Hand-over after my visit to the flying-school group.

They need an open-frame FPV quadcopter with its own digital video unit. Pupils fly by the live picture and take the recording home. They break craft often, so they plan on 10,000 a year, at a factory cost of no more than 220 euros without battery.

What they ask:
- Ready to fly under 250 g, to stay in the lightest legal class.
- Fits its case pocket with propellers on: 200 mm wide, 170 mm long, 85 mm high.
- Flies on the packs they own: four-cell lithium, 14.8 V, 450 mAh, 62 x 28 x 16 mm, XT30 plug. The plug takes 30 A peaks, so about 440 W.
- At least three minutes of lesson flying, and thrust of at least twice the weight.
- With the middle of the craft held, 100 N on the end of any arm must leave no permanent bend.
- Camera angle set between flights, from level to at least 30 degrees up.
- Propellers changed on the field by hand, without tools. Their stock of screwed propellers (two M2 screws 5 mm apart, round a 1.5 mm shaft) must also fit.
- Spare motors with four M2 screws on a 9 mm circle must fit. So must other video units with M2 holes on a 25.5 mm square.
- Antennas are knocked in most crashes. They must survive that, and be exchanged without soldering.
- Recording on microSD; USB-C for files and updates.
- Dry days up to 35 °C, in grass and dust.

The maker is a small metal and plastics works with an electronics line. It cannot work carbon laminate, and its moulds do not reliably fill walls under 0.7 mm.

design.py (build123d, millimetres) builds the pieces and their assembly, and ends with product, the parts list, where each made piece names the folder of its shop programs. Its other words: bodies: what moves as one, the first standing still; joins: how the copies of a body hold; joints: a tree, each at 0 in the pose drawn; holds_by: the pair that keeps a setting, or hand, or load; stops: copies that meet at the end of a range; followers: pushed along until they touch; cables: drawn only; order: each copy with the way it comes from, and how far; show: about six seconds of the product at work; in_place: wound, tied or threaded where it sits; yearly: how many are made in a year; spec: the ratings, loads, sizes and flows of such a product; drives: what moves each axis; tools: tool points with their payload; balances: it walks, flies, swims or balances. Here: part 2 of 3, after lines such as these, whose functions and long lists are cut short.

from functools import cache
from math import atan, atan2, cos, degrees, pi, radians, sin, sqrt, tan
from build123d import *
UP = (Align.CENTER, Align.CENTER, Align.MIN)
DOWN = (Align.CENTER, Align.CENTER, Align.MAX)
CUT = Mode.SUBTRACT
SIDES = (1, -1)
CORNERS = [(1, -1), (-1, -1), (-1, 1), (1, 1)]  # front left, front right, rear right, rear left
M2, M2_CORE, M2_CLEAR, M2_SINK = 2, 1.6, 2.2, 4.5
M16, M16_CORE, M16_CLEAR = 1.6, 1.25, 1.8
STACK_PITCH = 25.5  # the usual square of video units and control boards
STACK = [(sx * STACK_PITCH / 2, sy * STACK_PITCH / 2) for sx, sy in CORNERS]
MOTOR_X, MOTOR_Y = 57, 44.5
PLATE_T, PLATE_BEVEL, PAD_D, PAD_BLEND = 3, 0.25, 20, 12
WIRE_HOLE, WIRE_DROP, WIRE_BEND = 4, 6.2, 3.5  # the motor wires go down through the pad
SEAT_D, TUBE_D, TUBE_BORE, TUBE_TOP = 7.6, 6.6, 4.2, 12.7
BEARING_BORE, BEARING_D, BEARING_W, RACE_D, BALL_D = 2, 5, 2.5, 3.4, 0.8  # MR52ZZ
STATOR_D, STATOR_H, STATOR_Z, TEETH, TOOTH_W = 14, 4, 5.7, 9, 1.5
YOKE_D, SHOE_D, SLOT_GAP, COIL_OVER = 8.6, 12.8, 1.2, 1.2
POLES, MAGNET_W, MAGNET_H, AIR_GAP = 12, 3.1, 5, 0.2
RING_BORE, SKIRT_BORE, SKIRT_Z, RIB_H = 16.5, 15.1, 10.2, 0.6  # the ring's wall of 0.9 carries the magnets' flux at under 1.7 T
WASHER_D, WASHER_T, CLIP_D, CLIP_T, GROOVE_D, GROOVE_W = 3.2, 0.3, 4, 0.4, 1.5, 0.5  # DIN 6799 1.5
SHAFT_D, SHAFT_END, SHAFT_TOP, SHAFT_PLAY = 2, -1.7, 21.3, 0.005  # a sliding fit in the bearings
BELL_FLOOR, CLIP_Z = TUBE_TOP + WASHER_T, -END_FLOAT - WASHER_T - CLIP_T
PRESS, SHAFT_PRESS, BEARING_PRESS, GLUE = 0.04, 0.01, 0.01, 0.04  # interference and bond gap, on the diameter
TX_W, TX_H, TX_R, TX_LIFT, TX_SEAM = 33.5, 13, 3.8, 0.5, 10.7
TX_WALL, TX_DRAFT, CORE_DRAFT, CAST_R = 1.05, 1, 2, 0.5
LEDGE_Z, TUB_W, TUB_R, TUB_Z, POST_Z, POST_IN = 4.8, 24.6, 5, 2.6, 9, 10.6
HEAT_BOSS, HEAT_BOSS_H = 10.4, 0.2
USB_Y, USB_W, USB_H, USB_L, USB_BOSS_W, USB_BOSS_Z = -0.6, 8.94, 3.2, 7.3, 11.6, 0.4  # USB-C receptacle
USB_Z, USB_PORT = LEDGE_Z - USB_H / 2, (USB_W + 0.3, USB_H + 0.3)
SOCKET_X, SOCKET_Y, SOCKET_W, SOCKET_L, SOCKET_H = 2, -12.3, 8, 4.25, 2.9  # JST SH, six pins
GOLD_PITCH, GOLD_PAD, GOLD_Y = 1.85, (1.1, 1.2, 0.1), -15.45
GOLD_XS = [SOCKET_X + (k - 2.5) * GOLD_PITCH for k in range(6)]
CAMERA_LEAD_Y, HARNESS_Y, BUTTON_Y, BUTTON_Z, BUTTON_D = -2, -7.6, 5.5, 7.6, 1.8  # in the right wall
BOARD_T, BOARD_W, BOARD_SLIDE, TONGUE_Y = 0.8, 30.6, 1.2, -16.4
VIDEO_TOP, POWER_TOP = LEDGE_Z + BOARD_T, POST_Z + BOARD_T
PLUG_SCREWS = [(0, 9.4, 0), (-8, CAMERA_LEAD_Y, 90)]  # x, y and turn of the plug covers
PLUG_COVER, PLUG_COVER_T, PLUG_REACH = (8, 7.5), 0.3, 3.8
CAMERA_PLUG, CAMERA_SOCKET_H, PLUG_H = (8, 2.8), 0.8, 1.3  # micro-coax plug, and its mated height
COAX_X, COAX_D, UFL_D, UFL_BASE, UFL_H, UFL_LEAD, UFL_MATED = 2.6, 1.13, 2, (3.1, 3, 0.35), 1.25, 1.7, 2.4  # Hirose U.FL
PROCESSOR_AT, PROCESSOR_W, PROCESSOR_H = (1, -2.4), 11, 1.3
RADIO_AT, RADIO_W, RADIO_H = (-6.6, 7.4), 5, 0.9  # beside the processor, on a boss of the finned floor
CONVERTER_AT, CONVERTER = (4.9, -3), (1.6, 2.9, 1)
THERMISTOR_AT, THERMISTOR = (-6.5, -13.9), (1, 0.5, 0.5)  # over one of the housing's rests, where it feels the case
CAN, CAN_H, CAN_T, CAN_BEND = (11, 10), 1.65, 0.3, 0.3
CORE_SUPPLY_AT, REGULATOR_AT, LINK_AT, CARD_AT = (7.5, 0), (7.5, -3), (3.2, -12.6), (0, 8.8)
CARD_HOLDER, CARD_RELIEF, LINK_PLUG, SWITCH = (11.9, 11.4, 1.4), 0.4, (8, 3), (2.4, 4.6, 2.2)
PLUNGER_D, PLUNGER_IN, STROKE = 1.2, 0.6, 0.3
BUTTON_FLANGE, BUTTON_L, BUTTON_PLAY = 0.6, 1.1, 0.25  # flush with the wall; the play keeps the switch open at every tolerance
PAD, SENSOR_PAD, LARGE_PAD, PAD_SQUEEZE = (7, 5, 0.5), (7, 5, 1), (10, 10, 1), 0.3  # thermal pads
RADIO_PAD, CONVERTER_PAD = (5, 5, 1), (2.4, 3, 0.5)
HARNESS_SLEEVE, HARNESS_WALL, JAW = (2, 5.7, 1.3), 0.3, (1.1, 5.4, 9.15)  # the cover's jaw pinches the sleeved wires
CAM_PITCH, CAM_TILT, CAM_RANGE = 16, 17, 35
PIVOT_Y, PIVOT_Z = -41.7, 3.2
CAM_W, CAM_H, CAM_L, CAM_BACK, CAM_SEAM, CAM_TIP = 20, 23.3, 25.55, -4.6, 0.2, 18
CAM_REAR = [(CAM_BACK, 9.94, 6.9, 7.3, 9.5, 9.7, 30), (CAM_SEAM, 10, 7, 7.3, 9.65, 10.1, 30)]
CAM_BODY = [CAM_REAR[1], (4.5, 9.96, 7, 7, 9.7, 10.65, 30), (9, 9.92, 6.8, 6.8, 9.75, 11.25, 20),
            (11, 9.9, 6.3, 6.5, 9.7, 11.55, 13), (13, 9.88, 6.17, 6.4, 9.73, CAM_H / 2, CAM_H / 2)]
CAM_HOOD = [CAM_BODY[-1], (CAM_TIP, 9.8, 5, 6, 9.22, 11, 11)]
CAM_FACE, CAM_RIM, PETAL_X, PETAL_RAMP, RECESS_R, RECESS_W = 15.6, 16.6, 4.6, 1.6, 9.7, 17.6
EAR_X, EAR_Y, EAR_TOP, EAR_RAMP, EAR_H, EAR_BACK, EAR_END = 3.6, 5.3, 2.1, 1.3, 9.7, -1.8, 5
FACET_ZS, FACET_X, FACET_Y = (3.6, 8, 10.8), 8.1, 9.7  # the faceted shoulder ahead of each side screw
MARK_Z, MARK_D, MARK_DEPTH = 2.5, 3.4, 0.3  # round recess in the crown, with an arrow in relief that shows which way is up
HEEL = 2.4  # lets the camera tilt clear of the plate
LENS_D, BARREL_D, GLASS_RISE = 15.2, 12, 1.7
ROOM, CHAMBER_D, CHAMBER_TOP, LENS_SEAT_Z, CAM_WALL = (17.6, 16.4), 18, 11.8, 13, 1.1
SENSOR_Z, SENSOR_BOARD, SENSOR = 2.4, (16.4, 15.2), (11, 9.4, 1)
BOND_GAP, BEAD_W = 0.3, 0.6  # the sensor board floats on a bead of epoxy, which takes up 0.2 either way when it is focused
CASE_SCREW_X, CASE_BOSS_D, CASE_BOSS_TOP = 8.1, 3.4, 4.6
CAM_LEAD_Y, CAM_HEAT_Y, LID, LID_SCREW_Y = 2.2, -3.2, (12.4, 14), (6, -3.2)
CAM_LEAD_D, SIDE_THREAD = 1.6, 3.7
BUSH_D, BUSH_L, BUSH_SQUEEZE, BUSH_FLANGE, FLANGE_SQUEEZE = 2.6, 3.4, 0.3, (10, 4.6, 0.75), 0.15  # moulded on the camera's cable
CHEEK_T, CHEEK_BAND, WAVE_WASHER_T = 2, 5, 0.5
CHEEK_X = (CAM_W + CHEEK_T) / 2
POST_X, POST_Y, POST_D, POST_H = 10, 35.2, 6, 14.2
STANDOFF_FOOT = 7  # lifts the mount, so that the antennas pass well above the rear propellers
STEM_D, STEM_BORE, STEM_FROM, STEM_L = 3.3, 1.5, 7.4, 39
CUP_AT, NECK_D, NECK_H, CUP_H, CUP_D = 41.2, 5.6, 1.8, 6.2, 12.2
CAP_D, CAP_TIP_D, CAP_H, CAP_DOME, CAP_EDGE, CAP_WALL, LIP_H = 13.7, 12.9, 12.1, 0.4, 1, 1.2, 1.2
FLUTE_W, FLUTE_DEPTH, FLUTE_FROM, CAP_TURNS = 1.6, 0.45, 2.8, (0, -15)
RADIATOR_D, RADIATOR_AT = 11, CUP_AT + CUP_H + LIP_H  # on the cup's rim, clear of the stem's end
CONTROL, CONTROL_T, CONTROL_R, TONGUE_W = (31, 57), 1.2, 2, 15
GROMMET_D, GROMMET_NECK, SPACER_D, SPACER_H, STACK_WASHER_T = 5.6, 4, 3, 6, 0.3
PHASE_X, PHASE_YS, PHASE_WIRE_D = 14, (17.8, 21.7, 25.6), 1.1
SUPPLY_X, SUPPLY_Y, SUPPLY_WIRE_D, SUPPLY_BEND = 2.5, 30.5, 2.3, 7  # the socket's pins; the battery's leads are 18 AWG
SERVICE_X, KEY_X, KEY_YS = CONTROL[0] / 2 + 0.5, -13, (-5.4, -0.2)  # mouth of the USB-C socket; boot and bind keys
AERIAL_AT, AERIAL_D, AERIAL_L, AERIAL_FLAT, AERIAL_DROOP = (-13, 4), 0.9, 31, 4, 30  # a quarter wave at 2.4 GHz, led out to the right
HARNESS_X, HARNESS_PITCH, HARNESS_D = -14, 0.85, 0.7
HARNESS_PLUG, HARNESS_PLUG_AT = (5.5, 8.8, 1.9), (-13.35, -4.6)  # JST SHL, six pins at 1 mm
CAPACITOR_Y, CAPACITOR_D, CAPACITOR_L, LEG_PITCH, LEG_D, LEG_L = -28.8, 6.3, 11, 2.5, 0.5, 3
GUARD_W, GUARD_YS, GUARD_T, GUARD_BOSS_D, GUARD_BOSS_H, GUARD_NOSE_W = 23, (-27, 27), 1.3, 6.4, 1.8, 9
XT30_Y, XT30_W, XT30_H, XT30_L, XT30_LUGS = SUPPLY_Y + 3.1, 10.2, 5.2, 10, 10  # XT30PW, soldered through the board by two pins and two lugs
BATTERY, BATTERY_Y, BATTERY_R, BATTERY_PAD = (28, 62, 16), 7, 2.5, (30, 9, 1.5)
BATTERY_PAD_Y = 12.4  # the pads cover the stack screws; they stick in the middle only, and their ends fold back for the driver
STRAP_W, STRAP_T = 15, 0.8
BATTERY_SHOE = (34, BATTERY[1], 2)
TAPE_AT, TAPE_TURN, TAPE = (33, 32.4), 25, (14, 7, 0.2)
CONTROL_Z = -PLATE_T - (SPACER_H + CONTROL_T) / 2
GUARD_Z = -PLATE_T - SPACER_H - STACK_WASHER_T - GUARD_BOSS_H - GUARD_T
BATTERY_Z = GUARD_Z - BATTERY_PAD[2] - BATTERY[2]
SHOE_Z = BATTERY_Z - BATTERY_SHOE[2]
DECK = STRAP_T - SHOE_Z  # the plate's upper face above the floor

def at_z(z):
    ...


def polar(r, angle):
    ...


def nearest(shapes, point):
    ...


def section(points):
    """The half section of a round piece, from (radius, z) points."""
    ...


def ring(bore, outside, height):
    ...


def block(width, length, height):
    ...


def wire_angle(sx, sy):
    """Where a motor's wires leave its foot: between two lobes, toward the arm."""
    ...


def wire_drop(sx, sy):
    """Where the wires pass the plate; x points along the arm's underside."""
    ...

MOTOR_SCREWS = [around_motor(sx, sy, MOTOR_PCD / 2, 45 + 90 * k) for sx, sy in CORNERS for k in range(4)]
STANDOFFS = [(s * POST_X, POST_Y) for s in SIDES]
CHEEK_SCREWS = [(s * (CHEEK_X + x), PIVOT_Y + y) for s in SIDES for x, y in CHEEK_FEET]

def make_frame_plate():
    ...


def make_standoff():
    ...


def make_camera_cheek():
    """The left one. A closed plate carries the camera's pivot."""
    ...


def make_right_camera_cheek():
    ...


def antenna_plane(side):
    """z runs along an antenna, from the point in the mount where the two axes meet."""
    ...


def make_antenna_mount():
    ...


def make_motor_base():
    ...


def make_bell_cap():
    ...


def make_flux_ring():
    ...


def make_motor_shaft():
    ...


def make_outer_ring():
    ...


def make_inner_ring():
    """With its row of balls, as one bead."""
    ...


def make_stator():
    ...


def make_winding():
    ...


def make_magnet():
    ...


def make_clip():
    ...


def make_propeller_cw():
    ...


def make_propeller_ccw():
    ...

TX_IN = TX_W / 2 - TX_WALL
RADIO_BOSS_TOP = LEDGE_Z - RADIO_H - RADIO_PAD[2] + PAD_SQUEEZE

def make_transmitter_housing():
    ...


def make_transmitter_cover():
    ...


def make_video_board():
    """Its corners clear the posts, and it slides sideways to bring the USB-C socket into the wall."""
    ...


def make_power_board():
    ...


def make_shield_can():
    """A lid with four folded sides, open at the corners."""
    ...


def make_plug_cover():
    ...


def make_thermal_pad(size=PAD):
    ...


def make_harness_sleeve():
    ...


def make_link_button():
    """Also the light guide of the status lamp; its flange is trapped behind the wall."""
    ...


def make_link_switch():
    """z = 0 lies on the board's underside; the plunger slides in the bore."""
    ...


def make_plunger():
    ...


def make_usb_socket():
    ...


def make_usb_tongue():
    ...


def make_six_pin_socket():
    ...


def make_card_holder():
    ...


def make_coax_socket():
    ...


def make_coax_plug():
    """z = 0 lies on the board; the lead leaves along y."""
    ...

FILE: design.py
def make_camera_socket():
    with BuildPart() as socket:
        Box(*CAMERA_PLUG, CAMERA_SOCKET_H, align=UP)
        with Locations((0, 0, CAMERA_SOCKET_H)):
            Box(CAMERA_PLUG[0] - 1.2, CAMERA_PLUG[1] - 1.2, 0.5, align=DOWN, mode=CUT)
    return socket.part


def make_camera_plug():
    """z = 0 lies on the board."""
    with BuildPart() as plug:
        with Locations((0, 0, CAMERA_SOCKET_H)):
            Box(*CAMERA_PLUG, PLUG_H - CAMERA_SOCKET_H, align=UP)
            Box(CAMERA_PLUG[0] - 1.2 + PRESS, CAMERA_PLUG[1] - 1.2 + PRESS, 0.5, align=DOWN)
    return plug.part


# ---------------------------------------------------------------- camera

def camera_section(z, half, side, shoulder_x, shoulder_y, crown, corner):
    with BuildSketch(at_z(z)) as outline:
        with BuildLine():
            for s in SIDES:
                Line((s * half, -s * side), (s * half, s * side))
                RadiusArc((s * half, s * side), (s * shoulder_x, s * shoulder_y), -corner)
                ThreePointArc((s * shoulder_x, s * shoulder_y), (0, s * crown), (-s * shoulder_x, s * shoulder_y))
                RadiusArc((-s * shoulder_x, s * shoulder_y), (-s * half, s * side), -corner)
        make_face()
    return outline.sketch


@cache
def camera_ears():
    """The four corners in which the seam steps forward round the side screws."""
    with BuildPart() as ears:
        for sx, sy in CORNERS:
            for z, inset in ((CAM_SEAM, 0), (EAR_TOP, EAR_RAMP)):
                with BuildSketch(at_z(z)):
                    with Locations((sx * (EAR_X + inset + CAM_W / 2), sy * (EAR_Y + inset + CAM_W / 2))):
                        Rectangle(CAM_W, CAM_W)
            loft()
    return ears.part


@cache
def camera_skin():
    with BuildPart() as skin:
        for rows in (CAM_REAR, CAM_BODY, CAM_HOOD):
            loft([camera_section(*row) for row in rows])
        # Square corners for the side screws, which run out into the body
        for sx, sy in CORNERS:
            for z, reach, top in ((EAR_BACK, CAM_W / 2 - 0.01, EAR_H - 0.05), (EAR_TOP, CAM_W / 2 + 0.03, EAR_H), (EAR_END, 8.2, 8.2)):
                with BuildSketch(at_z(z)):
                    Polygon((sx * EAR_END, sy * EAR_END), (sx * reach, sy * (EAR_Y + 1)), (sx * reach, sy * (top - 0.4)),
                            (sx * (reach - 0.4), sy * top), (sx * (EAR_END + 1.5), sy * top), align=None)
            loft(ruled=True)
            for z, sink in zip(FACET_ZS, (0, 0.15, 1.3)):
                with BuildSketch(at_z(z)):
                    flank, top = CAM_W / 2 - 0.1 - sink / 2, FACET_Y - sink / 2
                    Polygon(*[(sx * x, sy * y) for x, y in ((EAR_END, EAR_END), (flank, EAR_END + 1), (flank - 0.1, FACET_X - 0.4 - sink),
                                                            (FACET_X - sink, top), (EAR_END + 0.5, top))], align=None)
            loft(ruled=True)
    return skin.part


@cache
def front_room():
    """Room for the sensor board and, ahead of the ledge that runs all round it, for the lens."""
    ledge = SENSOR_Z + BOARD_T + BOND_GAP
    with BuildPart() as room:
        with BuildSketch(at_z(CAM_SEAM)) as plan:
            Rectangle(*ROOM)
            chamfer(plan.vertices(), 1.8)
        extrude(amount=ledge - CAM_SEAM, taper=CORE_DRAFT)
        with BuildSketch(at_z(ledge)):
            Circle(CHAMBER_D / 2)
            Rectangle(*(size - 2 * BEAD_W for size in SENSOR_BOARD), mode=Mode.INTERSECT)
        extrude(amount=CHAMBER_TOP - ledge, taper=1.5)
        with BuildSketch(at_z(CHAMBER_TOP)):
            with GridLocations(2 * CASE_SCREW_X + 2, 0, 2, 1):
                SlotOverall(CASE_BOSS_D + 2.2, CASE_BOSS_D + 0.4)
        extrude(amount=CAM_SEAM - CHAMBER_TOP, taper=1, mode=CUT)
        with Locations((0, 0, CHAMBER_TOP)):
            Cone(BARREL_D / 2 + 0.15, BARREL_D / 2 + 0.1, LENS_SEAT_Z - CHAMBER_TOP, align=UP)
    return room.part


@cache
def front_casting():
    with BuildPart() as shell:
        add(camera_skin())
        split(bisect_by=at_z(CAM_SEAM))
        add(camera_ears(), mode=CUT)
        add(front_room(), mode=CUT)
        with BuildSketch(at_z(CAM_TIP)):
            Circle(RECESS_R + 0.3)
            Rectangle(RECESS_W + 0.4, CAM_H, mode=Mode.INTERSECT)
        extrude(amount=CAM_FACE - CAM_TIP, taper=6, mode=CUT)
        with BuildSketch(Plane.XZ):  # the hood is cut back at the sides, which leaves two petals
            Polygon((PETAL_X, CAM_TIP), (PETAL_X + PETAL_RAMP, CAM_RIM), (CAM_W, CAM_RIM), (CAM_W, CAM_TIP), align=None)
            mirror(about=Plane.YZ)
        extrude(amount=CAM_H, both=True, mode=CUT)
        with Locations((0, 0, LENS_SEAT_Z)):
            Cone(LENS_D / 2 + 0.03, LENS_D / 2 + 0.15, CAM_FACE - LENS_SEAT_Z, align=UP, mode=CUT)
        crown = (CAM_BODY[0][5] + CAM_BODY[1][5]) / 2
        with BuildSketch(Plane((0, crown - MARK_DEPTH, MARK_Z), (0, 0, 1), (0, 1, 0))):
            Circle(MARK_D / 2)
            Polygon((1.2, 0), (0, 1), (0, 0.4), (-1.1, 0.4), (-1.1, -0.4), (0, -0.4), (0, -1), align=None, mode=CUT)
        extrude(amount=1, mode=CUT)
    return shell.part


def make_camera_front_shell():
    with BuildPart() as shell:
        add(front_casting())
        with Locations((0, 0, CAM_SEAM)):
            with GridLocations(2 * CASE_SCREW_X, 0, 2, 1):
                Cylinder(M16 / 2, CASE_BOSS_TOP - CAM_SEAM, align=UP, mode=CUT)
                Cylinder(M16_CORE / 2, CASE_BOSS_TOP - CAM_SEAM + 0.9, align=UP, mode=CUT)
    return shell.part


CAM_FLOOR = CAM_BACK + CAM_WALL
HEAT_TOP = SENSOR_Z - SENSOR_PAD[2] + PAD_SQUEEZE


@cache
def rear_room():
    with BuildPart() as room:
        with BuildSketch(at_z(CAM_SEAM)) as plan:
            Rectangle(ROOM[0], 2 * EAR_Y - 0.4)
            Rectangle(2 * EAR_X - 0.4, ROOM[1] - 1.6)
            with GridLocations(2 * CASE_SCREW_X + 2, 0, 2, 1):
                SlotOverall(CASE_BOSS_D + 2, CASE_BOSS_D, mode=CUT)
            fillet(plan.vertices().filter_by(lambda v: abs(v.Y) > 1), 0.6)
        extrude(amount=CAM_FLOOR - CAM_SEAM, taper=CORE_DRAFT)
    return room.part


def plug_window():
    with BuildPart() as window:
        with BuildSketch(at_z(CAM_FLOOR)):
            with Locations((0, CAM_LEAD_Y)):
                RectangleRounded(8.6, 3.4, 1)
        extrude(amount=-CAM_WALL, taper=CORE_DRAFT)
    return window.part


@cache
def rear_casting():
    with BuildPart() as front_part:
        with Locations((0, 0, CAM_SEAM)):
            Box(2 * CAM_H, 2 * CAM_H, CAM_L, align=UP)
        add(camera_ears(), mode=CUT)
    bottom = -CAM_REAR[0][5]
    with BuildPart() as shell:
        add(camera_skin())
        add(front_part.part, mode=CUT)
        add(rear_room(), mode=CUT)
        with BuildSketch(Plane.YZ):
            Polygon((bottom + HEEL, CAM_BACK), (bottom - 1, CAM_BACK + HEEL + 1), (bottom - 1, CAM_BACK), align=None)
        extrude(amount=CAM_W, both=True, mode=CUT)
        with BuildSketch(at_z(CAM_FLOOR)):  # draws heat from the back of the sensor
            with Locations((0, CAM_HEAT_Y)):
                RectangleRounded(5.6, 4, 1.2)
        extrude(amount=HEAT_TOP - CAM_FLOOR, taper=CORE_DRAFT)
        with Locations((0, LID_SCREW_Y[0] + 0.3, CAM_FLOOR)):
            Cone(2, 1.85, CAM_SEAM - CAM_FLOOR, align=UP)
        add(plug_window(), mode=CUT)
    return shell.part


def side_screw_planes(x=CAM_W / 2):
    return [Plane((sx * x, sy * CAM_PITCH / 2, 0), z_dir=(sx, 0, 0)) for sx, sy in CORNERS]


LID_THREAD = 2.9


def make_camera_rear_shell():
    with BuildPart() as shell:
        add(rear_casting())
        with Locations(*side_screw_planes()):
            Hole(M2 / 2, SIDE_THREAD)
            Hole(M2_CORE / 2, SIDE_THREAD + 0.7)
        with GridLocations(2 * CASE_SCREW_X, 0, 2, 1):
            Hole(M16_CLEAR / 2)
        with Locations(*[(0, y, CAM_BACK) for y in LID_SCREW_Y]):
            Cylinder(M16 / 2, LID_THREAD, align=UP, mode=CUT)
            Cylinder(M16_CORE / 2, LID_THREAD + 0.7, align=UP, mode=CUT)
    return shell.part


LID_H = CAM_L - (CAM_TIP - CAM_BACK)
LID_SEAT = 1.2


def lid_room():
    with BuildPart() as room:
        with BuildSketch():
            with Locations((0, CAM_LEAD_Y)):
                RectangleRounded(BUSH_FLANGE[0] + 0.3, BUSH_FLANGE[1] + 0.3, 1.2)
        extrude(amount=FLANGE_SQUEEZE - BUSH_FLANGE[2], taper=3)
    return room.part


def make_cable_bush():
    """Its flange seals the plug's opening, and its sleeve passes through it; z = 0 lies on the rear shell."""
    with BuildPart() as bush:
        with BuildSketch():
            RectangleRounded(*BUSH_FLANGE[:2], 1.2)
        extrude(amount=-BUSH_FLANGE[2])
        with Locations((0, 0, CAM_WALL)):
            Cylinder(BUSH_D / 2, CAM_WALL + BUSH_L, align=DOWN)
        Hole(CAM_LEAD_D / 2)
    return bush.part


def make_camera_cable_cover():
    """Presses the bush's flange on the plug's opening, and grips its sleeve."""
    middle = sum(LID_SCREW_Y) / 2
    with BuildPart() as lid:
        with BuildSketch():
            with Locations((0, middle)):
                RectangleRounded(*LID, 2.5)
        extrude(amount=-LID_H, taper=3)
        add(lid_room(), mode=CUT)
        with Locations(*[(0, y, -LID_SEAT) for y in LID_SCREW_Y]):
            Cone(M16 + 0.1, M16 + 0.05, LID_H - LID_SEAT, align=DOWN, mode=CUT)
            Hole(M16_CLEAR / 2)
        with BuildSketch():
            with Locations((-LID[0] / 2, CAM_LEAD_Y)):
                SlotCenterToCenter(LID[0], BUSH_D - BUSH_SQUEEZE)
        extrude(amount=-LID_H, mode=CUT)
    return lid.part


def sensor_outline(inset=0):
    with BuildSketch() as outline:
        Rectangle(*(size - 2 * inset for size in SENSOR_BOARD))
        chamfer(outline.vertices(), 1.5 - 0.6 * inset)
        with GridLocations(2 * CASE_SCREW_X + 2, 0, 2, 1):
            SlotOverall(CASE_BOSS_D + 2.5 + inset, CASE_BOSS_D + 0.6 + inset, mode=CUT)
    return outline.sketch


def make_sensor_board():
    with BuildPart() as board:
        extrude(sensor_outline(), amount=BOARD_T)
    return board.part


def make_epoxy_bead():
    """The board is aligned in six axes on its live signal, and then the bead is cured. It also shuts the room between lens and sensor."""
    with BuildPart() as bead:
        with BuildSketch(at_z(SENSOR_Z + BOARD_T)) as plan:
            Rectangle(*SENSOR_BOARD)
            chamfer(plan.vertices(), 1.5)
            add(sensor_outline(BEAD_W), mode=CUT)
        extrude(amount=BOND_GAP)
        add(front_room(), mode=Mode.INTERSECT)
    return bead.part


FILTER_Z = SENSOR_Z + BOARD_T + SENSOR[2] + 0.9


def make_lens_barrel():
    r, barrel = LENS_D / 2, BARREL_D / 2
    with BuildPart() as lens:
        revolve(section([(5, FILTER_Z), (barrel, FILTER_Z), (barrel, LENS_SEAT_Z), (r - 0.2, LENS_SEAT_Z), (r, LENS_SEAT_Z + 0.2), (r, CAM_FACE),
                         (r - 0.3, CAM_FACE), (r - 0.3, CAM_FACE - 1), (r - 1, CAM_FACE - 1), (2.2, CAM_FACE - 3), (2.2, FILTER_Z + 3), (5, FILTER_Z + 0.8)]), Axis.Z)
    return lens.part


def make_lens_glass():
    r = LENS_D / 2 - 0.3 - GLUE / 2
    with BuildPart() as glass:
        with BuildSketch(Plane.XZ):
            with BuildLine():
                RadiusArc((0, CAM_FACE + GLASS_RISE), (r, CAM_FACE), (r**2 + GLASS_RISE**2) / (2 * GLASS_RISE))
                Polyline((r, CAM_FACE), (r, CAM_FACE - 1), (0, CAM_FACE - 1), (0, CAM_FACE + GLASS_RISE))
            make_face()
        revolve(axis=Axis.Z)
    return glass.part


def make_lens_elements():
    with BuildPart() as stack:
        revolve(section([(0, FILTER_Z), (5, FILTER_Z), (5, FILTER_Z + 0.8), (2.2, FILTER_Z + 3), (2.2, CAM_FACE - 3), (0, CAM_FACE - 2.6)]), Axis.Z)
    return stack.part


# ---------------------------------------------------------------- antenna

CAP_BORE = CAP_D - 2 * CAP_WALL


def make_antenna_stem():
    return ring(STEM_BORE, STEM_D, STEM_L)


def cup_room():
    lip, bore, floor = CAP_BORE / 2 - 0.05, (STEM_D + GLUE) / 2, NECK_H + CAP_WALL
    return [(lip - 1.1, CUP_H + LIP_H), (lip - 1.2, floor + 0.5), (lip - 1.6, floor), (bore + 1.1, floor), (bore + 1, floor + 2), (bore, floor + 2),
            (bore, 0.3), (bore + 0.3, 0)]


def make_antenna_cup():
    lip = CAP_BORE / 2 - 0.05
    with BuildPart() as cup:
        with BuildSketch(Plane.XZ) as half:
            Polygon((NECK_D / 2 - 0.05, 0), (NECK_D / 2, NECK_H), (CUP_D / 2, NECK_H), (CAP_D / 2, CUP_H - 0.15), (CAP_D / 2 - 0.15, CUP_H),
                    (lip, CUP_H), (lip - 0.1, CUP_H + LIP_H), *cup_room(), align=None)
            fillet(nearest(half.vertices(), (CUP_D / 2, NECK_H)), CAP_WALL)
            fillet(nearest(half.vertices(), (NECK_D / 2, NECK_H)), 0.5)
        revolve(axis=Axis.Z)
    return cup.part


def make_antenna_cap():
    tip, shoulder = CAP_TIP_D / 2, CAP_H - CAP_DOME
    with BuildPart() as cap:
        with BuildSketch(Plane.XZ) as half:
            with BuildLine():
                Polyline((0, CAP_H), (0, CAP_H - CAP_WALL), (tip - CAP_WALL - 0.5, shoulder - CAP_WALL + 0.1), (tip - CAP_WALL, shoulder - CAP_WALL - 0.4),
                         (CAP_BORE / 2, 0), (CAP_D / 2 - 0.15, 0), (CAP_D / 2, 0.15), (tip, shoulder))
                RadiusArc((0, CAP_H), (tip, shoulder), (tip**2 + CAP_DOME**2) / (2 * CAP_DOME))
            make_face()
            fillet(nearest(half.vertices(), (tip, shoulder)), CAP_EDGE)
        revolve(axis=Axis.Z)
        # Four flutes, each a rounded groove that runs out at the tip
        slope = degrees(atan((CAP_D / 2 - tip) / shoulder))
        radius = (FLUTE_W**2 / 4 + FLUTE_DEPTH**2) / (2 * FLUTE_DEPTH)
        start = (CAP_D / 2 - FLUTE_FROM * tan(radians(slope)) + radius - FLUTE_DEPTH, 0, FLUTE_FROM)
        with BuildPart(mode=Mode.PRIVATE) as flute:
            with Locations(Location(start, (0, -slope, 0))):
                Cylinder(radius, CAP_H, align=UP)
                Sphere(radius)
        with PolarLocations(0, 4):
            add(flute.part, mode=CUT)
    return cap.part


def make_radiator():
    with BuildPart() as board:
        Cylinder(RADIATOR_D / 2, BOARD_T, align=UP)
    return board.part


# ---------------------------------------------------------------- under the plate

def make_control_board():
    with BuildPart() as board:
        with BuildSketch() as outline:
            Rectangle(*CONTROL)
            Rectangle(TONGUE_W, SUPPLY_Y + XT30_LUGS + 2, align=(Align.CENTER, Align.MIN))
            fillet(outline.vertices(), CONTROL_R)
            with Locations(*STACK):
                Circle(GROMMET_D / 2 + 0.4)
                Circle(GROMMET_NECK / 2, mode=CUT)
        extrude(amount=CONTROL_T)
    return board.part


def make_aerial():
    """Its end lies on the board's land; x points to the craft's left."""
    run, drop = polar(AERIAL_L - AERIAL_FLAT, AERIAL_DROOP)
    with BuildPart() as wire:
        with BuildLine(Plane.XZ) as path:
            FilletPolyline((0, AERIAL_D / 2), (-AERIAL_FLAT, AERIAL_D / 2), (-AERIAL_FLAT - run, AERIAL_D / 2 - drop), radius=3 * AERIAL_D)
        with BuildSketch(Plane.YZ):
            with Locations((0, AERIAL_D / 2)):
                Circle(AERIAL_D / 2)
        sweep(path=path.line)
    return wire.part


def make_grommet():
    out, neck, bore, flange = GROMMET_D / 2, GROMMET_NECK / 2, SPACER_D / 2, (SPACER_H - CONTROL_T) / 2
    with BuildPart() as grommet:
        revolve(section([(bore, 0), (out - 0.5, 0), (out, 0.5), (out, flange), (neck, flange), (neck, SPACER_H - flange), (out, SPACER_H - flange),
                         (out, SPACER_H - 0.5), (out - 0.5, SPACER_H), (bore, SPACER_H)]), Axis.Z)
    return grommet.part

def make_board_guard():
    """Carries the battery, and shields capacitor and control board; it touches neither, so that the board floats on its grommets."""
    nose = CAPACITOR_Y - CAPACITOR_L - 1
    with BuildPart() as guard:
        with BuildSketch() as plan:
            side = [(GUARD_NOSE_W / 2, nose), (GUARD_NOSE_W / 2, GUARD_YS[0] - 4), (GUARD_W / 2, GUARD_YS[0]), (GUARD_W / 2, GUARD_YS[1])]
            Polygon(*side, *[(-x, y) for x, y in side[::-1]], align=None)
            fillet(plan.vertices(), 3)
            Rectangle(BATTERY[0], STACK_PITCH)
            with Locations(*STACK):
                Circle(GUARD_BOSS_D / 2)
            with GridLocations(10, 41, 2, 2):
                RectangleRounded(7, 6, 2, mode=CUT)
        extrude(amount=GUARD_T)
        with Locations(*[(x, y, GUARD_T) for x, y in STACK]):
            Cone(GUARD_BOSS_D / 2 - 0.1, GUARD_BOSS_D / 2 - 0.3, GUARD_BOSS_H, align=UP)
        with Locations(*[Plane((x, y, 0), z_dir=(0, 0, -1)) for x, y in STACK]):
            CounterSinkHole(M2_CLEAR / 2, M2_SINK / 2, counter_sink_angle=90)
    return guard.part


def make_battery_pad():
    with BuildPart() as pad:
        with BuildSketch():
            RectangleRounded(*BATTERY_PAD[:2], 3)
        extrude(amount=BATTERY_PAD[2])
    return pad.part


def make_battery():
    with BuildPart() as pack:
        Box(*BATTERY, align=UP)
        fillet(pack.edges(), BATTERY_R)
    return pack.part


def make_battery_shoe():
    """Takes the knocks under the pack. The strap runs through its slots, so that it stays on the craft when the pack is changed."""
    with BuildPart() as shoe:
        with BuildSketch():
            with Locations((0, BATTERY_Y)):
                RectangleRounded(*BATTERY_SHOE[:2], 3)
        extrude(amount=BATTERY_SHOE[2], taper=1)
        with BuildSketch():
            with GridLocations(BATTERY[0] + STRAP_T, 0, 2, 1):
                Rectangle(STRAP_T + 0.4, STRAP_W + 0.6)
        extrude(amount=BATTERY_SHOE[2], taper=1, mode=CUT)
    return shoe.part


def make_strap():
    height = GUARD_Z + GUARD_T - SHOE_Z
    with BuildPart() as strap:
        for grow, mode in ((STRAP_T, Mode.ADD), (0, CUT)):
            with BuildSketch(Plane.XZ) as loop:
                with Locations((0, height / 2)):
                    Rectangle(BATTERY[0] + 2 * grow, height + 2 * grow)
                if grow:
                    fillet(loop.vertices(), grow)
            extrude(amount=STRAP_W / 2, both=True, mode=mode)
    return strap.part


def xt30_outline(inset):
    """Two corners are cut off, so that the plug goes in one way only."""
    with BuildSketch(Plane.XZ) as outline:
        with Locations((0, XT30_H / 2)):
            Rectangle(XT30_W - 2 * inset, XT30_H - 2 * inset)
        chamfer(outline.vertices().group_by(Axis.X)[0], 1.4 - inset / 2)
    return outline.sketch


def make_supply_socket():
    with BuildPart() as socket:
        extrude(xt30_outline(0), amount=XT30_L, dir=(0, 1, 0))
        extrude(Pos(0, XT30_L / 2) * xt30_outline(0.6), amount=XT30_L / 2, dir=(0, 1, 0), mode=CUT)
        for x in (-SUPPLY_X, SUPPLY_X):  # its pins turn up into the board
            with Locations((x, SUPPLY_Y - XT30_Y, XT30_H / 2)):
                Cylinder(0.85, XT30_H / 2, align=UP)
                Sphere(0.85)
                Cylinder(0.8, XT30_Y - SUPPLY_Y + 0.5, rotation=(-90, 0, 0), align=UP)
    return socket.part


def make_battery_plug():
    with BuildPart() as plug:
        extrude(xt30_outline(0), amount=XT30_L / 2, dir=(0, 1, 0))
        extrude(xt30_outline(0.6 - PRESS / 2), amount=XT30_L / 2, dir=(0, -1, 0))
    return plug.part


def make_capacitor():
    """Lies under the nose, ahead of the board on whose underside its legs are soldered."""
    with BuildPart() as can:
        with BuildSketch(Plane.XZ):
            Circle(CAPACITOR_D / 2)
        extrude(amount=CAPACITOR_L)
        fillet(can.edges().filter_by(GeomType.CIRCLE), 0.5)
        with BuildSketch(Plane.XZ):
            with GridLocations(LEG_PITCH, 0, 2, 1):
                Circle(LEG_D / 2)
        extrude(amount=-LEG_L)
    return can.part


def make_tape():
    length, width, t = TAPE
    half, drop = 1.5 * PHASE_WIRE_D + 0.3, PHASE_WIRE_D + 0.2
    inner = [(width / 2, 0), (half + 0.5, 0), (half, -drop), (-half, -drop), (-half - 0.5, 0), (-width / 2, 0)]
    outer = [(-width / 2, -t), (-half - 0.5 - t, -t), (-half - t, -drop - t), (half + t, -drop - t), (half + 0.5 + t, -t), (width / 2, -t)]
    with BuildPart() as tape:
        with BuildSketch(Plane.YZ):
            Polygon(*inner, *outer, align=None)
        extrude(amount=length / 2, both=True)
    return tape.part


# ---------------------------------------------------------------- screws

def cap_screw(d, length):
    """ISO 4762."""
    head = {M16: 3, M2: 3.8}[d]
    with BuildPart() as screw:
        Cylinder(head / 2, d, align=UP)
        chamfer(screw.edges().sort_by(Axis.Z)[-1], 0.15)
        Cylinder(d / 2, length, align=DOWN)
        with BuildSketch(at_z(d)):
            RegularPolygon(0.75, 6, major_radius=False)
        extrude(amount=-d / 2, mode=CUT)
    return screw.part


def sunk_screw(length):
    """ISO 10642, M2."""
    with BuildPart() as screw:
        revolve(section([(0, 0), (2.24, 0), (M2 / 2, -1.24), (M2 / 2, -length), (0, -length)]), Axis.Z)
        with BuildSketch():
            RegularPolygon(0.65, 6, major_radius=False)
        extrude(amount=-0.9, mode=CUT)
    return screw.part


def wafer_screw():
    """M1.6 x 6, with a low head and a cross recess."""
    with BuildPart() as screw:
        Cylinder(1.5, 0.5, align=UP)
        Cylinder(M16 / 2, 6, align=DOWN)
        with BuildSketch(at_z(0.5)):
            Rectangle(1.3, 0.35)
            Rectangle(0.35, 1.3)
        extrude(amount=-0.7, mode=CUT)
    return screw.part


def tapping_screw():
    """2 x 8, pan head, thread-forming, for plastics."""
    with BuildPart() as screw:
        revolve(section([(0, 1.66), (1.3, 1.66), (1.9, 0.96), (1.9, 0), (M2 / 2, 0), (M2 / 2, -6.4), (0.2, -8), (0, -8)]), Axis.Z)
        with BuildSketch(at_z(1.66)):
            Rectangle(2, 0.5)
            Rectangle(0.5, 2)
        extrude(amount=-1, mode=CUT)
    return screw.part


# ---------------------------------------------------------------- places

FLIP = Rot(180, 0, 0)
CRAFT = Pos(0, 0, DECK)
TX = CRAFT * Pos(0, 0, TX_LIFT)
MOUNT = CRAFT * Pos(0, POST_Y, STANDOFF_FOOT)
CAMERA = CRAFT * Pos(0, PIVOT_Y, PIVOT_Z) * Rot(90 - CAM_TILT, 0, 0) * Pos(0, CAM_PITCH / 2, 0)
MOTORS = [CRAFT * Pos(sx * MOTOR_X, sy * MOTOR_Y, 0) * Rot(0, 0, wire_angle(sx, sy)) for sx, sy in CORNERS]
ANTENNAS = [MOUNT * antenna_plane(side).location for side in SIDES]
PLUG_COVERS = [TX * Pos(x, y, VIDEO_TOP) * Rot(0, 0, turn) for x, y, turn in PLUG_SCREWS]
TAPES = [CRAFT * Pos(sx * TAPE_AT[0], sy * TAPE_AT[1], -PLATE_T) * Rot(0, 0, sx * sy * TAPE_TURN) for sx, sy in CORNERS]
BEARING_ZS = (0, TUBE_TOP - BEARING_W)
BUTTON_X = 0.12 - TX_IN
BUTTON = TX * Pos(BUTTON_X, BUTTON_Y, BUTTON_Z) * Rot(0, -90, 0)
SWITCH_X = BUTTON_X + BUTTON_FLANGE + BUTTON_PLAY + STROKE + SWITCH[0] / 2
HARNESS_YS = [HARNESS_Y + (k - 2.5) * HARNESS_PITCH for k in range(6)]
HARNESS_Z, HARNESS_IN = POST_Z - HARNESS_D / 2, -BOARD_W / 2
LINK_H = (POST_Z - VIDEO_TOP) / 2
COAX_PLACES = [PLUG_COVERS[0] * Pos(s * COAX_X, PLUG_REACH, 0) for s in SIDES]
CAMERA_PLUGS = [PLUG_COVERS[1] * Pos(0, PLUG_REACH, 0), CAMERA * Pos(0, CAM_LEAD_Y, SENSOR_Z) * FLIP]
USB_PLACES = [TX * Pos(TX_W / 2 - 0.1, USB_Y, USB_Z), CRAFT * Pos(SERVICE_X, 0, CONTROL_Z - USB_H / 2)]

if __name__ == "__main__":
    base, bell, flux_ring, shaft = make_motor_base(), make_bell_cap(), make_flux_ring(), make_motor_shaft()
    stator, winding, magnet, clip = make_stator(), make_winding(), make_magnet(), make_clip()
    outer_ring, inner_ring = make_outer_ring(), make_inner_ring()
    washer, prop_cw, prop_ccw = ring(SHAFT_D + 0.05, WASHER_D - 0.1, WASHER_T), make_propeller_cw(), make_propeller_ccw()
    standoff, tape, grommet = make_standoff(), make_tape(), make_grommet()
    stem, cup, cap, radiator = make_antenna_stem(), make_antenna_cup(), make_antenna_cap(), make_radiator()
    can, plug_cover, coax_plug, wave_washer = make_shield_can(), make_plug_cover(), make_coax_plug(), ring(M2_CLEAR, 5, WAVE_WASHER_T)
    screw_2x6, screw_2x5, screw_16x8, screw_16x3 = (cap_screw(*s) for s in ((M2, 6), (M2, 5), (M16, 8), (M16, 3)))
    cover_screw, stack_screw, cheek_screw, plug_screw = sunk_screw(8), sunk_screw(16), tapping_screw(), wafer_screw()
    spacer, foot_washer, stack_washer = ring(M2 + 0.1, SPACER_D, SPACER_H), ring(M2_CLEAR, 4.2, TX_LIFT), ring(M2_CLEAR, 5, STACK_WASHER_T)
    camera_plug, camera_socket, coax_socket = make_camera_plug(), make_camera_socket(), make_coax_socket()
    usb_socket, usb_tongue, gold_pad, battery_pad = make_usb_socket(), make_usb_tongue(), block(*GOLD_PAD), make_battery_pad()
    assembly = Compound(children=[
        CRAFT * make_frame_plate(),  # Frame plate-1
        *[m * base for m in MOTORS],  # Motor base
        *[CRAFT * Pos(x, y, -PLATE_T) * FLIP * screw_2x6 for x, y in MOTOR_SCREWS],  # Motor screw
        *[m * Pos(0, 0, z) * outer_ring for m in MOTORS for z in BEARING_ZS],  # Bearing outer ring
        *[m * Pos(0, 0, z) * inner_ring for m in MOTORS for z in BEARING_ZS],  # Bearing inner ring
        *[m * Pos(0, 0, STATOR_Z) * stator for m in MOTORS],  # Stator
        *[m * Pos(0, 0, STATOR_Z) * winding for m in MOTORS],  # Winding
        *[m * bell for m in MOTORS],  # Bell cap
        *[m * flux_ring for m in MOTORS],  # Flux ring
        *[m * Rot(0, 0, 360 / POLES * k) * Pos(0, 0, SKIRT_Z - MAGNET_H) * magnet for m in MOTORS for k in range(POLES)],  # Magnet
        *[m * shaft for m in MOTORS],  # Motor shaft
        *[m * Pos(0, 0, z) * washer for m in MOTORS for z in (CLIP_Z + CLIP_T, TUBE_TOP)],  # Shaft washer
        *[m * Pos(0, 0, CLIP_Z) * clip for m in MOTORS],  # Shaft clip
        *[m * prop_cw for m in MOTORS[0::2]],  # Propeller CW
        *[m * prop_ccw for m in MOTORS[1::2]],  # Propeller CCW
        *[place * tape for place in TAPES],  # Wire tape
        *[CRAFT * Pos(x, y, 0) * foot_washer for x, y in STACK],  # Insulating washer
        TX * make_transmitter_housing(),  # Transmitter housing-1
        TX * make_transmitter_cover(),  # Transmitter cover-1
        *[TX * Pos(x, y, TX_H) * cover_screw for x, y in STACK],  # Cover screw
        TX * Pos(0, 0, LEDGE_Z) * make_video_board(),  # Video board-1
        TX * Pos(*PROCESSOR_AT, LEDGE_Z - PROCESSOR_H) * block(PROCESSOR_W, PROCESSOR_W, PROCESSOR_H),  # Video processor-1
        TX * Pos(*RADIO_AT, LEDGE_Z - RADIO_H) * block(RADIO_W, RADIO_W, RADIO_H),  # Radio chip-1
        TX * Pos(*THERMISTOR_AT, VIDEO_TOP) * block(*THERMISTOR),  # Temperature sensor-1
        TX * Pos(*RADIO_AT, RADIO_BOSS_TOP) * make_thermal_pad(RADIO_PAD),  # Radio thermal pad-1
        TX * Pos(*CONVERTER_AT, POWER_TOP) * block(*CONVERTER),  # Converter chip-1
        TX * Pos(*CONVERTER_AT, POWER_TOP + CONVERTER[2]) * make_thermal_pad(CONVERTER_PAD),  # Converter thermal pad-1
        *[place * usb_socket for place in USB_PLACES],  # USB socket
        *[place * usb_tongue for place in USB_PLACES],  # USB tongue
        TX * Pos(*CORE_SUPPLY_AT, VIDEO_TOP) * can,  # Shield can-1
        TX * Pos(*REGULATOR_AT, POWER_TOP) * can,  # Shield can-2
        TX * Pos(*PROCESSOR_AT, TUB_Z + HEAT_BOSS_H) * make_thermal_pad(LARGE_PAD),  # Large thermal pad-1
        TX * Pos(*REGULATOR_AT, POWER_TOP + CAN_H) * make_thermal_pad(),  # Thermal pad-1
        CAMERA * Pos(0, CAM_HEAT_Y, SENSOR_Z - SENSOR_PAD[2]) * make_thermal_pad(SENSOR_PAD),  # Sensor thermal pad-1
        TX * Pos(HARNESS_IN, HARNESS_Y, HARNESS_Z) * make_harness_sleeve(),  # Harness sleeve-1
        CAMERA * Pos(0, CAM_LEAD_Y, CAM_BACK) * make_cable_bush(),  # Cable bush-1
        *[place * coax_socket for place in COAX_PLACES],  # Antenna socket
        *[place * coax_plug for place in COAX_PLACES],  # Antenna plug
        *[place * camera_socket for place in CAMERA_PLUGS],  # Camera socket
        *[place * camera_plug for place in CAMERA_PLUGS],  # Camera plug
        PLUG_COVERS[0] * ring(M16_CLEAR, 3, UFL_MATED),  # Antenna cover spacer-1
        PLUG_COVERS[1] * ring(M16_CLEAR, 3, PLUG_H),  # Plug cover spacer-1
        *[place * Pos(0, 0, z) * plug_cover for place, z in zip(PLUG_COVERS, (UFL_MATED, PLUG_H))],  # Plug cover
        *[place * Pos(0, 0, z + PLUG_COVER_T) * plug_screw for place, z in zip(PLUG_COVERS, (UFL_MATED, PLUG_H))],  # Plug cover screw
        TX * Pos(*LINK_AT, VIDEO_TOP) * block(*LINK_PLUG, LINK_H),  # Board header-1
        TX * Pos(*LINK_AT, VIDEO_TOP + LINK_H) * block(*LINK_PLUG, LINK_H),  # Board socket-1
        TX * Pos(0, 0, POST_Z) * make_power_board(),  # Power board-1
        TX * Pos(SOCKET_X, SOCKET_Y, POWER_TOP) * make_six_pin_socket(),  # Video socket-1
        *[TX * Pos(x, GOLD_Y, POWER_TOP) * gold_pad for x in GOLD_XS],  # Contact pad
        TX * Pos(*CARD_AT, POWER_TOP) * make_card_holder(),  # Card holder-1
        TX * Pos(SWITCH_X, BUTTON_Y, POST_Z) * make_link_switch(),  # Link switch-1
        BUTTON * Pos(0, 0, -BUTTON_FLANGE - BUTTON_PLAY) * make_plunger(),  # Link switch plunger-1
        BUTTON * make_link_button(),  # Link button-1
        CAMERA * make_camera_front_shell(),  # Camera front shell-1
        CAMERA * make_camera_rear_shell(),  # Camera rear shell-1
        CAMERA * Pos(0, 0, CAM_BACK) * make_camera_cable_cover(),  # Camera cable cover-1
        CAMERA * make_lens_barrel(),  # Lens barrel-1
        CAMERA * make_lens_glass(),  # Lens front glass-1
        CAMERA * make_lens_elements(),  # Lens elements-1
        CAMERA * Pos(0, 0, SENSOR_Z) * make_sensor_board(),  # Sensor board-1
        CAMERA * Pos(0, 0, SENSOR_Z + BOARD_T) * block(*SENSOR),  # Image sensor-1
        CAMERA * make_epoxy_bead(),  # Epoxy bead-1
        *[CAMERA * Pos(s * CASE_SCREW_X, 0, CAM_BACK) * FLIP * screw_16x8 for s in SIDES],  # Case screw
        *[CAMERA * Pos(0, y, CAM_BACK - LID_SEAT) * FLIP * screw_16x3 for y in LID_SCREW_Y],  # Cable cover screw
        *[CAMERA * plane.location * wave_washer for plane in side_screw_planes(CAM_W / 2 + CHEEK_T)],  # Wave washer
        *[CAMERA * plane.location * screw_2x5 for plane in side_screw_planes(CAM_W / 2 + CHEEK_T + WAVE_WASHER_T)],  # Camera screw
        CRAFT * Pos(CHEEK_X, PIVOT_Y, 0) * make_camera_cheek(),  # Camera cheek-1
        CRAFT * Pos(-CHEEK_X, PIVOT_Y, 0) * make_right_camera_cheek(),  # Right camera cheek-1
        *[CRAFT * Pos(x, y, -PLATE_T) * FLIP * cheek_screw for x, y in CHEEK_SCREWS],  # Cheek screw
        *[CRAFT * Pos(x, y, 0) * standoff for x, y in STANDOFFS],  # Standoff
        *[CRAFT * Pos(x, y, -PLATE_T) * FLIP * screw_2x6 for x, y in STANDOFFS],  # Standoff screw
        MOUNT * make_antenna_mount(),  # Antenna mount-1
        *[a * Pos(0, 0, STEM_FROM) * stem for a in ANTENNAS],  # Antenna stem
        *[a * Pos(0, 0, CUP_AT) * cup for a in ANTENNAS],  # Antenna cup
        *[a * Pos(0, 0, CUP_AT + CUP_H) * Rot(0, 0, turn) * cap for a, turn in zip(ANTENNAS, CAP_TURNS)],  # Antenna cap
        *[a * Pos(0, 0, RADIATOR_AT) * radiator for a in ANTENNAS],  # Radiator
        CRAFT * Pos(0, 0, CONTROL_Z) * make_control_board(),  # Control board-1
        CRAFT * Pos(0, CAPACITOR_Y, CONTROL_Z - LEG_D / 2) * make_capacitor(),  # Capacitor-1
        CRAFT * Pos(*HARNESS_PLUG_AT, CONTROL_Z + CONTROL_T) * block(*HARNESS_PLUG),  # Harness plug-1
        CRAFT * Pos(*AERIAL_AT, CONTROL_Z + CONTROL_T) * make_aerial(),  # Receiver aerial-1
        *[CRAFT * Pos(x, y, -PLATE_T - SPACER_H) * grommet for x, y in STACK],  # Grommet
        *[CRAFT * Pos(x, y, -PLATE_T - SPACER_H) * spacer for x, y in STACK],  # Stack spacer
        *[CRAFT * Pos(x, y, GUARD_Z + GUARD_T + GUARD_BOSS_H) * stack_washer for x, y in STACK],  # Stack washer
        CRAFT * Pos(0, 0, GUARD_Z) * make_board_guard(),  # Board guard-1
        *[CRAFT * Pos(x, y, GUARD_Z) * FLIP * stack_screw for x, y in STACK],  # Stack screw
        CRAFT * Pos(0, XT30_Y, CONTROL_Z - XT30_H) * make_supply_socket(),  # Supply socket-1
        CRAFT * Pos(0, XT30_Y + XT30_L, CONTROL_Z - XT30_H) * make_battery_plug(),  # Battery plug-1
        *[CRAFT * Pos(0, s * BATTERY_PAD_Y, GUARD_Z - BATTERY_PAD[2]) * battery_pad for s in SIDES],  # Battery pad
        CRAFT * Pos(0, BATTERY_Y, BATTERY_Z) * make_battery(),  # Battery-1
        CRAFT * Pos(0, 0, SHOE_Z) * make_battery_shoe(),  # Battery shoe-1
        CRAFT * Pos(0, 0, SHOE_Z) * make_strap(),  # Battery strap-1
    ])


# ---------------------------------------------------------------- product

def spot(place, x=0, y=0, z=0):
    return [round(v, 3) for v in (place * Pos(x, y, z)).position]


def way(place, x, y, z):
    return [round(v, 4) for v in ((place * Pos(x, y, z)).position - place.position).normalized()]


def via(place, point, direction, body="frame"):
    return [body, spot(place, *point), way(place, *direction)]


def copies(name, count, first=1):
    return [f"{name}-{k}" for k in range(first, first + count)]


def put(names, place, direction, travel):
    return {"put": [names] if isinstance(names, str) else names, "from": way(place, *direction), "travel": travel}


def made(folder, material, finish, **more):
    return {"folder": folder, "material": material, "finish": finish, **more}


def bought(name, material, finish, grams, **more):
    return {"bought": name, "material": material, "finish": finish, "grams": grams, **more}


ABOVE, BELOW = (0, 0, 1), (0, 0, -1)
ROTORS = ["front left rotor", "front right rotor", "rear right rotor", "rear left rotor"]
PROPELLERS = ["Propeller CW-1", "Propeller CCW-1", "Propeller CW-2", "Propeller CCW-2"]
SPIN = [-1, 1, -1, 1]
PALE, PALE_PAINT, DARK, DARK_PAINT = "#b6bcc6 plastic", "#bcc2cc paint", "#38383a plastic", "#3c3c3e paint"
MOTOR_KIT = "frameless brushless outrunner motor stator 1404, 9 slots, 4600 rpm/V, 14.8 V 10 A peak"
BEARING = "shielded ball bearing MR52ZZ 2x5x2.5"
LENS = "lens f/2.8, 155 deg, for a 1/1.3-inch sensor, with infrared filter"
PUSH_SWITCH = "side-push tactile switch 12 V 50 mA, operating force 3.5 N"
USB = "USB-C receptacle, 16 pins, top mount"
CAMERA_COPIES = ["Camera front shell-1", "Camera rear shell-1", "Camera cable cover-1", "Lens barrel-1", "Lens front glass-1", "Lens elements-1",
                 "Sensor board-1", "Image sensor-1", "Epoxy bead-1", "Sensor thermal pad-1", "Camera socket-2", "Camera plug-2", "Cable bush-1", *copies("Case screw", 2),
                 *copies("Cable cover screw", 2), *copies("Camera screw", 4), *copies("Wave washer", 4)]
LOCKED = [*[(name, f"Motor base-{k // 4 + 1}") for k, name in enumerate(copies("Motor screw", 16))], *zip(copies("Standoff screw", 2), copies("Standoff", 2)),
          *[(name, "Transmitter housing-1") for name in (*copies("Stack screw", 4), *copies("Cover screw", 4), *copies("Plug cover screw", 2))],
          *[(name, "Camera front shell-1") for name in copies("Case screw", 2)]]


def magnets(n):
    return copies("Magnet", POLES, POLES * (n - 1) + 1)


def rotor_copies(n):
    return [f"Bell cap-{n}", f"Flux ring-{n}", f"Motor shaft-{n}", f"Shaft clip-{n}", PROPELLERS[n - 1], *magnets(n),
            *copies("Bearing inner ring", 2, 2 * n - 1), *copies("Shaft washer", 2, 2 * n - 1)]


def motor_joins(n):
    shaft, ring_copy = f"Motor shaft-{n}", f"Flux ring-{n}"
    return [[f"Stator-{n}", f"Motor base-{n}", "glue"], [ring_copy, f"Bell cap-{n}", "press"], [shaft, f"Bell cap-{n}", "press"],
            [f"Shaft clip-{n}", shaft, "snap"], [PROPELLERS[n - 1], shaft, "snap"], [f"Wire tape-{n}", "Frame plate-1", "glue"],
            *[[name, ring_copy, "glue"] for name in magnets(n)],
            *[[name, f"Motor base-{n}", "press"] for name in copies("Bearing outer ring", 2, 2 * n - 1)]]


def motor_order(n):
    """The bell is balanced before it goes in."""
    m, low, high = MOTORS[n - 1], 2 * n - 1, 2 * n
    return [{"group": f"bell {n}", "steps": [{"put": [f"Bell cap-{n}"]}, put(f"Motor shaft-{n}", m, ABOVE, 20), put(f"Flux ring-{n}", m, BELOW, 18),
                                             put(magnets(n), m, BELOW, 14), put(f"Shaft washer-{high}", m, BELOW, 18)]},
            {"group": f"motor {n}", "steps": [{"put": [f"Motor base-{n}"]},
                                              put([f"Bearing outer ring-{low}", f"Bearing inner ring-{low}"], m, BELOW, 6),
                                              put([f"Bearing outer ring-{high}", f"Bearing inner ring-{high}"], m, ABOVE, 6),
                                              put([f"Stator-{n}", f"Winding-{n}"], m, ABOVE, 12), put(f"@bell {n}", m, ABOVE, 18),
                                              put(f"Shaft washer-{low}", m, BELOW, 5), put(f"Shaft clip-{n}", m, (-1, 0, 0), 10)]}]


def antenna_order(n):
    """The coax is drawn out of the cup, soldered to the radiator, and drawn back; its plug is crimped on last."""
    a = ANTENNAS[n - 1]
    return {"group": f"antenna {n}", "steps": [{"put": [f"Antenna stem-{n}"]}, put(f"Antenna cup-{n}", a, ABOVE, 14), put(f"Radiator-{n}", a, ABOVE, 8),
                                               put(f"Antenna cap-{n}", a, ABOVE, 14)]}


def phase_wire(n, k):
    """One of a motor's three wires: down through the pad, under the tape, to its pad under the control board's edge."""
    (sx, sy), drop, tape_place = CORNERS[n], CRAFT * wire_drop(*CORNERS[n]), TAPES[n]
    side, under = (k - 1) * (PHASE_WIRE_D + 0.04), -PLATE_T - PHASE_WIRE_D / 2 - 0.1
    across, low, slant = -sx * sy * side, CONTROL_Z - PHASE_WIRE_D / 2, 0.7 - 0.25 * k
    return {"d": PHASE_WIRE_D, "finish": "#9aa0a8 plastic", "through": [
        via(MOTORS[n], (WIRE_DROP - 0.6, across, STATOR_Z - COIL_OVER), (0.2, 0, -1)), via(drop, (0, across, under + WIRE_BEND), BELOW),
        via(drop, (WIRE_BEND, across, under), (1, 0, 0)),
        *[via(tape_place, (sx * end * TAPE[0] / 2, sy * side, under + PLATE_T), (-sx, 0, 0)) for end in SIDES],
        *[via(CRAFT, (sx * (PHASE_X + out), sy * (PHASE_YS[k] + out * slant), low), (-sx, -sy * slant, 0)) for out in (1.6, 0)]]}


def harness_wire(k, colour):
    y, top, pin, low = HARNESS_YS[k], TX_LIFT + HARNESS_Z, HARNESS_PLUG_AT[1] + k - 2.5, CONTROL_Z + CONTROL_T + HARNESS_PLUG[2] / 2
    out, bend = HARNESS_IN - HARNESS_SLEEVE[0], 2.4
    return {"d": HARNESS_D, "finish": f"{colour} rubber", "through": [
        via(CRAFT, (HARNESS_X, y, top), (-1, 0, 0)), via(CRAFT, (out, y, top), (-1, 0, 0)), via(CRAFT, (out - bend, y, top - bend), BELOW),
        via(CRAFT, (out - bend, pin, low + bend), BELOW), via(CRAFT, (out, pin, low), (1, 0, 0)),
        via(CRAFT, (HARNESS_PLUG_AT[0] - HARNESS_PLUG[0] / 2, pin, low), (1, 0, 0))]}


def antenna_coax(n):
    side, level = SIDES[n], UFL_LEAD
    return {"d": COAX_D, "finish": "black plastic", "through": [
        via(PLUG_COVERS[0], (side * COAX_X, PLUG_REACH + 3, level), (0, 1, 0)), via(TX, (side * COAX_X, TX_W / 2 + 0.5, VIDEO_TOP + level), (0, 1, 0)),
        via(MOUNT, (side * 1.3, -8.5, 1.2), (0, 1, 0)), via(MOUNT, (side * 1.3, -2.5, 3.6), (side * 0.15, 1, 0.9)),
        via(ANTENNAS[n], (0, 0, STEM_FROM), ABOVE), via(ANTENNAS[n], (0, 0, RADIATOR_AT), ABOVE)]}


def camera_cable():
    level = VIDEO_TOP + CAM_LEAD_D / 2 + 0.05
    return {"d": CAM_LEAD_D, "finish": "#303032 plastic", "through": [
        via(CAMERA, (0, CAM_LEAD_Y, SENSOR_Z - PLUG_H), BELOW, "camera"), via(CAMERA, (0, CAM_LEAD_Y, CAM_BACK - BUSH_L), BELOW, "camera"),
        via(CRAFT, (-6, -21, 5), (-1, 0.5, -0.2)), via(CRAFT, (-18.5, -15.5, 3), (-0.8, 1, 0)), via(CRAFT, (-22.5, -8, 5), (0, 1, 0.35)),
        via(TX, (-TX_W / 2, CAMERA_LEAD_Y, level), (1, 0, 0)), via(TX, (PLUG_SCREWS[1][0] - PLUG_REACH - 1.4, CAMERA_LEAD_Y, level), (1, 0, 0))]}


def battery_lead(side, colour):
    x, pin, end, bend = side * SUPPLY_X, CONTROL_Z - XT30_H / 2, XT30_Y + 1.5 * XT30_L, SUPPLY_BEND
    cell = pin - 2 * bend
    return {"d": SUPPLY_WIRE_D, "finish": f"{colour} rubber", "through": [
        via(CRAFT, (x, end, pin), (0, 1, 0)), via(CRAFT, (x, end + bend, pin - bend), BELOW), via(CRAFT, (x, end, cell), (0, -1, 0)),
        via(CRAFT, (x, BATTERY_Y + BATTERY[1] / 2, cell), (0, -1, 0))]}


product = {
    "name": "FPV quadcopter with digital video unit",
    "yearly": 10000,
    "pieces": {
        "Frame plate": made("frame_plate", "aluminium 7075-T6", "aluminium"),
        "Motor base": made("motor_base", "aluminium 7075-T6", "aluminium"),
        "Bell cap": made("bell_cap", "aluminium 7075-T6", "aluminium"),
        "Flux ring": made("flux_ring", "free-cutting steel 11SMnPb30", PALE_PAINT),
        "Motor shaft": made("motor_shaft", "stainless steel 420", "stainless steel"),
        "Propeller CW": made("propeller_cw", "PA6", "#c9ced8 plastic"),
        "Propeller CCW": made("propeller_ccw", "PA6", "#c9ced8 plastic"),
        "Transmitter housing": made("transmitter_housing", "aluminium A380", DARK_PAINT),
        "Transmitter cover": made("transmitter_cover", "aluminium A380", "#4c4c4e paint"),
        "Video board": made("video_board", "FR4", "black plastic"),
        "Power board": made("power_board", "FR4", "black plastic"),
        "Shield can": made("shield_can", "nickel silver", "nickel"),
        "Plug cover": made("plug_cover", "stainless steel 304", "stainless steel"),
        "Link button": made("link_button", "PC", "clear"),
        "Camera front shell": made("camera_front_shell", "aluminium A380", DARK_PAINT),
        "Camera rear shell": made("camera_rear_shell", "aluminium A380", DARK_PAINT),
        "Camera cable cover": made("camera_cable_cover", "PC", DARK),
        "Sensor board": made("sensor_board", "FR4", "black plastic"),

        "Camera cheek": made("camera_cheek", "PC", "clear"),
        "Right camera cheek": made("right_camera_cheek", "PC", "clear"),
        "Standoff": made("standoff", "aluminium 7075-T6", "black anodised aluminium"),
        "Antenna mount": made("antenna_mount", "TPU", PALE),
        "Antenna stem": made("antenna_stem", "PA6", DARK),
        "Antenna cup": made("antenna_cup", "PC", DARK),
        "Antenna cap": made("antenna_cap", "PC", DARK),
        "Radiator": made("radiator", "FR4", "green plastic"),
        "Control board": made("control_board", "FR4", "black plastic"),
        "Board guard": made("board_guard", "PA6-GF30", PALE),
        "Battery pad": made("battery_pad", "rubber CR", "#9aa0a8 plastic"),
        "Battery shoe": made("battery_shoe", "PA6", PALE),
        "Stator": bought(MOTOR_KIT, "electrical steel M270-35A", "#5a6058 paint", 2.1),
        "Winding": bought(MOTOR_KIT, "copper", "copper", 1.3),
        "Magnet": bought("neodymium arc magnet N52SH 3.1 x 5 x 1, rotor of a brushless motor", "steel", "nickel", 0.12),
        "Bearing outer ring": bought(BEARING, "bearing steel 100Cr6", "steel", 0.13),
        "Bearing inner ring": bought(BEARING, "bearing steel 100Cr6", "steel", 0.07),
        "Shaft washer": bought("brass shim washer 2 x 3.1 x 0.3", "brass C260", "brass", 0.01),
        "Shaft clip": {"bought": "DIN6799 1.5"},
        "Wire tape": bought("self-adhesive cloth tape 14 mm", "fabric", PALE, 0.03),
        "Insulating washer": bought("self-adhesive fibre washer 2.2 x 4.2 x 0.5", "phenolic laminate", "black plastic", 0.01),
        "Thermal pad": bought("self-adhesive silicone-free thermal pad 7 x 5 x 0.5, 3 W/mK", "rubber", "#7fa6c8 plastic", 0.05),
        "Sensor thermal pad": bought("self-adhesive silicone-free thermal pad 7 x 5 x 1, 3 W/mK", "rubber", "#7fa6c8 plastic", 0.09),
        "Large thermal pad": bought("self-adhesive silicone-free thermal pad 10 x 10 x 1, 3 W/mK", "rubber", "#7fa6c8 plastic", 0.25),
        "Radio thermal pad": bought("self-adhesive silicone-free thermal pad 5 x 5 x 1, 6 W/mK", "rubber", "#7fa6c8 plastic", 0.07),
        "Converter thermal pad": bought("self-adhesive thermal pad 2.4 x 3 x 0.5, 3 W/mK, fit for reflow", "silicone", "#7fa6c8 plastic", 0.01),
        "Epoxy bead": bought("UV-curing epoxy resin for active alignment", "plastic", "black plastic", 0.02),
        "Harness sleeve": bought("silicone sleeve 3.5 x 0.3, pressed flat", "silicone", "black plastic", 0.01),
        "Cable bush": bought("silicone cable bush 1.6 x 2.6 with sealing flange 10 x 4.6", "silicone", "black plastic", 0.05),
        "Harness plug": bought("JST SHL plug in its socket SM06B-SHLS, 6 pins, 1 mm pitch, keyed", "plastic", "#ecebe6 plastic", 0.15),
        "Video processor": bought("video processor with H.265 encoder, BGA 11 x 11, 3 W", "plastic", "black plastic", 0.3),
        "Radio chip": bought("5.8 GHz transceiver with two power amplifiers, QFN 5 x 5, 2 W", "plastic", "black plastic", 0.07),
        "Temperature sensor": bought("NTC thermistor 10 kOhm, 1 x 0.5 x 0.5", "plastic", "black plastic", 0.001),
        "Converter chip": bought("step-down converter TPS54302, 28 V 3 A, SOT-23-6", "plastic", "black plastic", 0.02),
        "Receiver aerial": bought("insulated wire aerial 0.9 x 31, 2.4 GHz", "copper", "#9aa0a8 plastic", 0.06, flexible=True),
        "USB socket": bought(USB, "stainless steel 304", "stainless steel", 0.4, inside="black plastic"),
        "USB tongue": bought(USB, "plastic", "black plastic", 0.1),
        "Antenna socket": bought("U.FL-R-SMT-1 coax socket", "brass C260", "gold", 0.02),
        "Antenna plug": bought("U.FL-LP-068 coax plug for 1.13 mm cable", "brass C260", "gold", 0.05),
        "Antenna cover spacer": bought("solder-on spacer 1.8 x 3 x 2.4", "brass C360", "tin", 0.09),
        "Camera socket": bought("micro-coax socket, 20 pins, 0.4 mm pitch", "stainless steel 304", "stainless steel", 0.04),
        "Camera plug": bought("micro-coax plug, 20 pins, 0.4 mm pitch", "stainless steel 304", "stainless steel", 0.04),
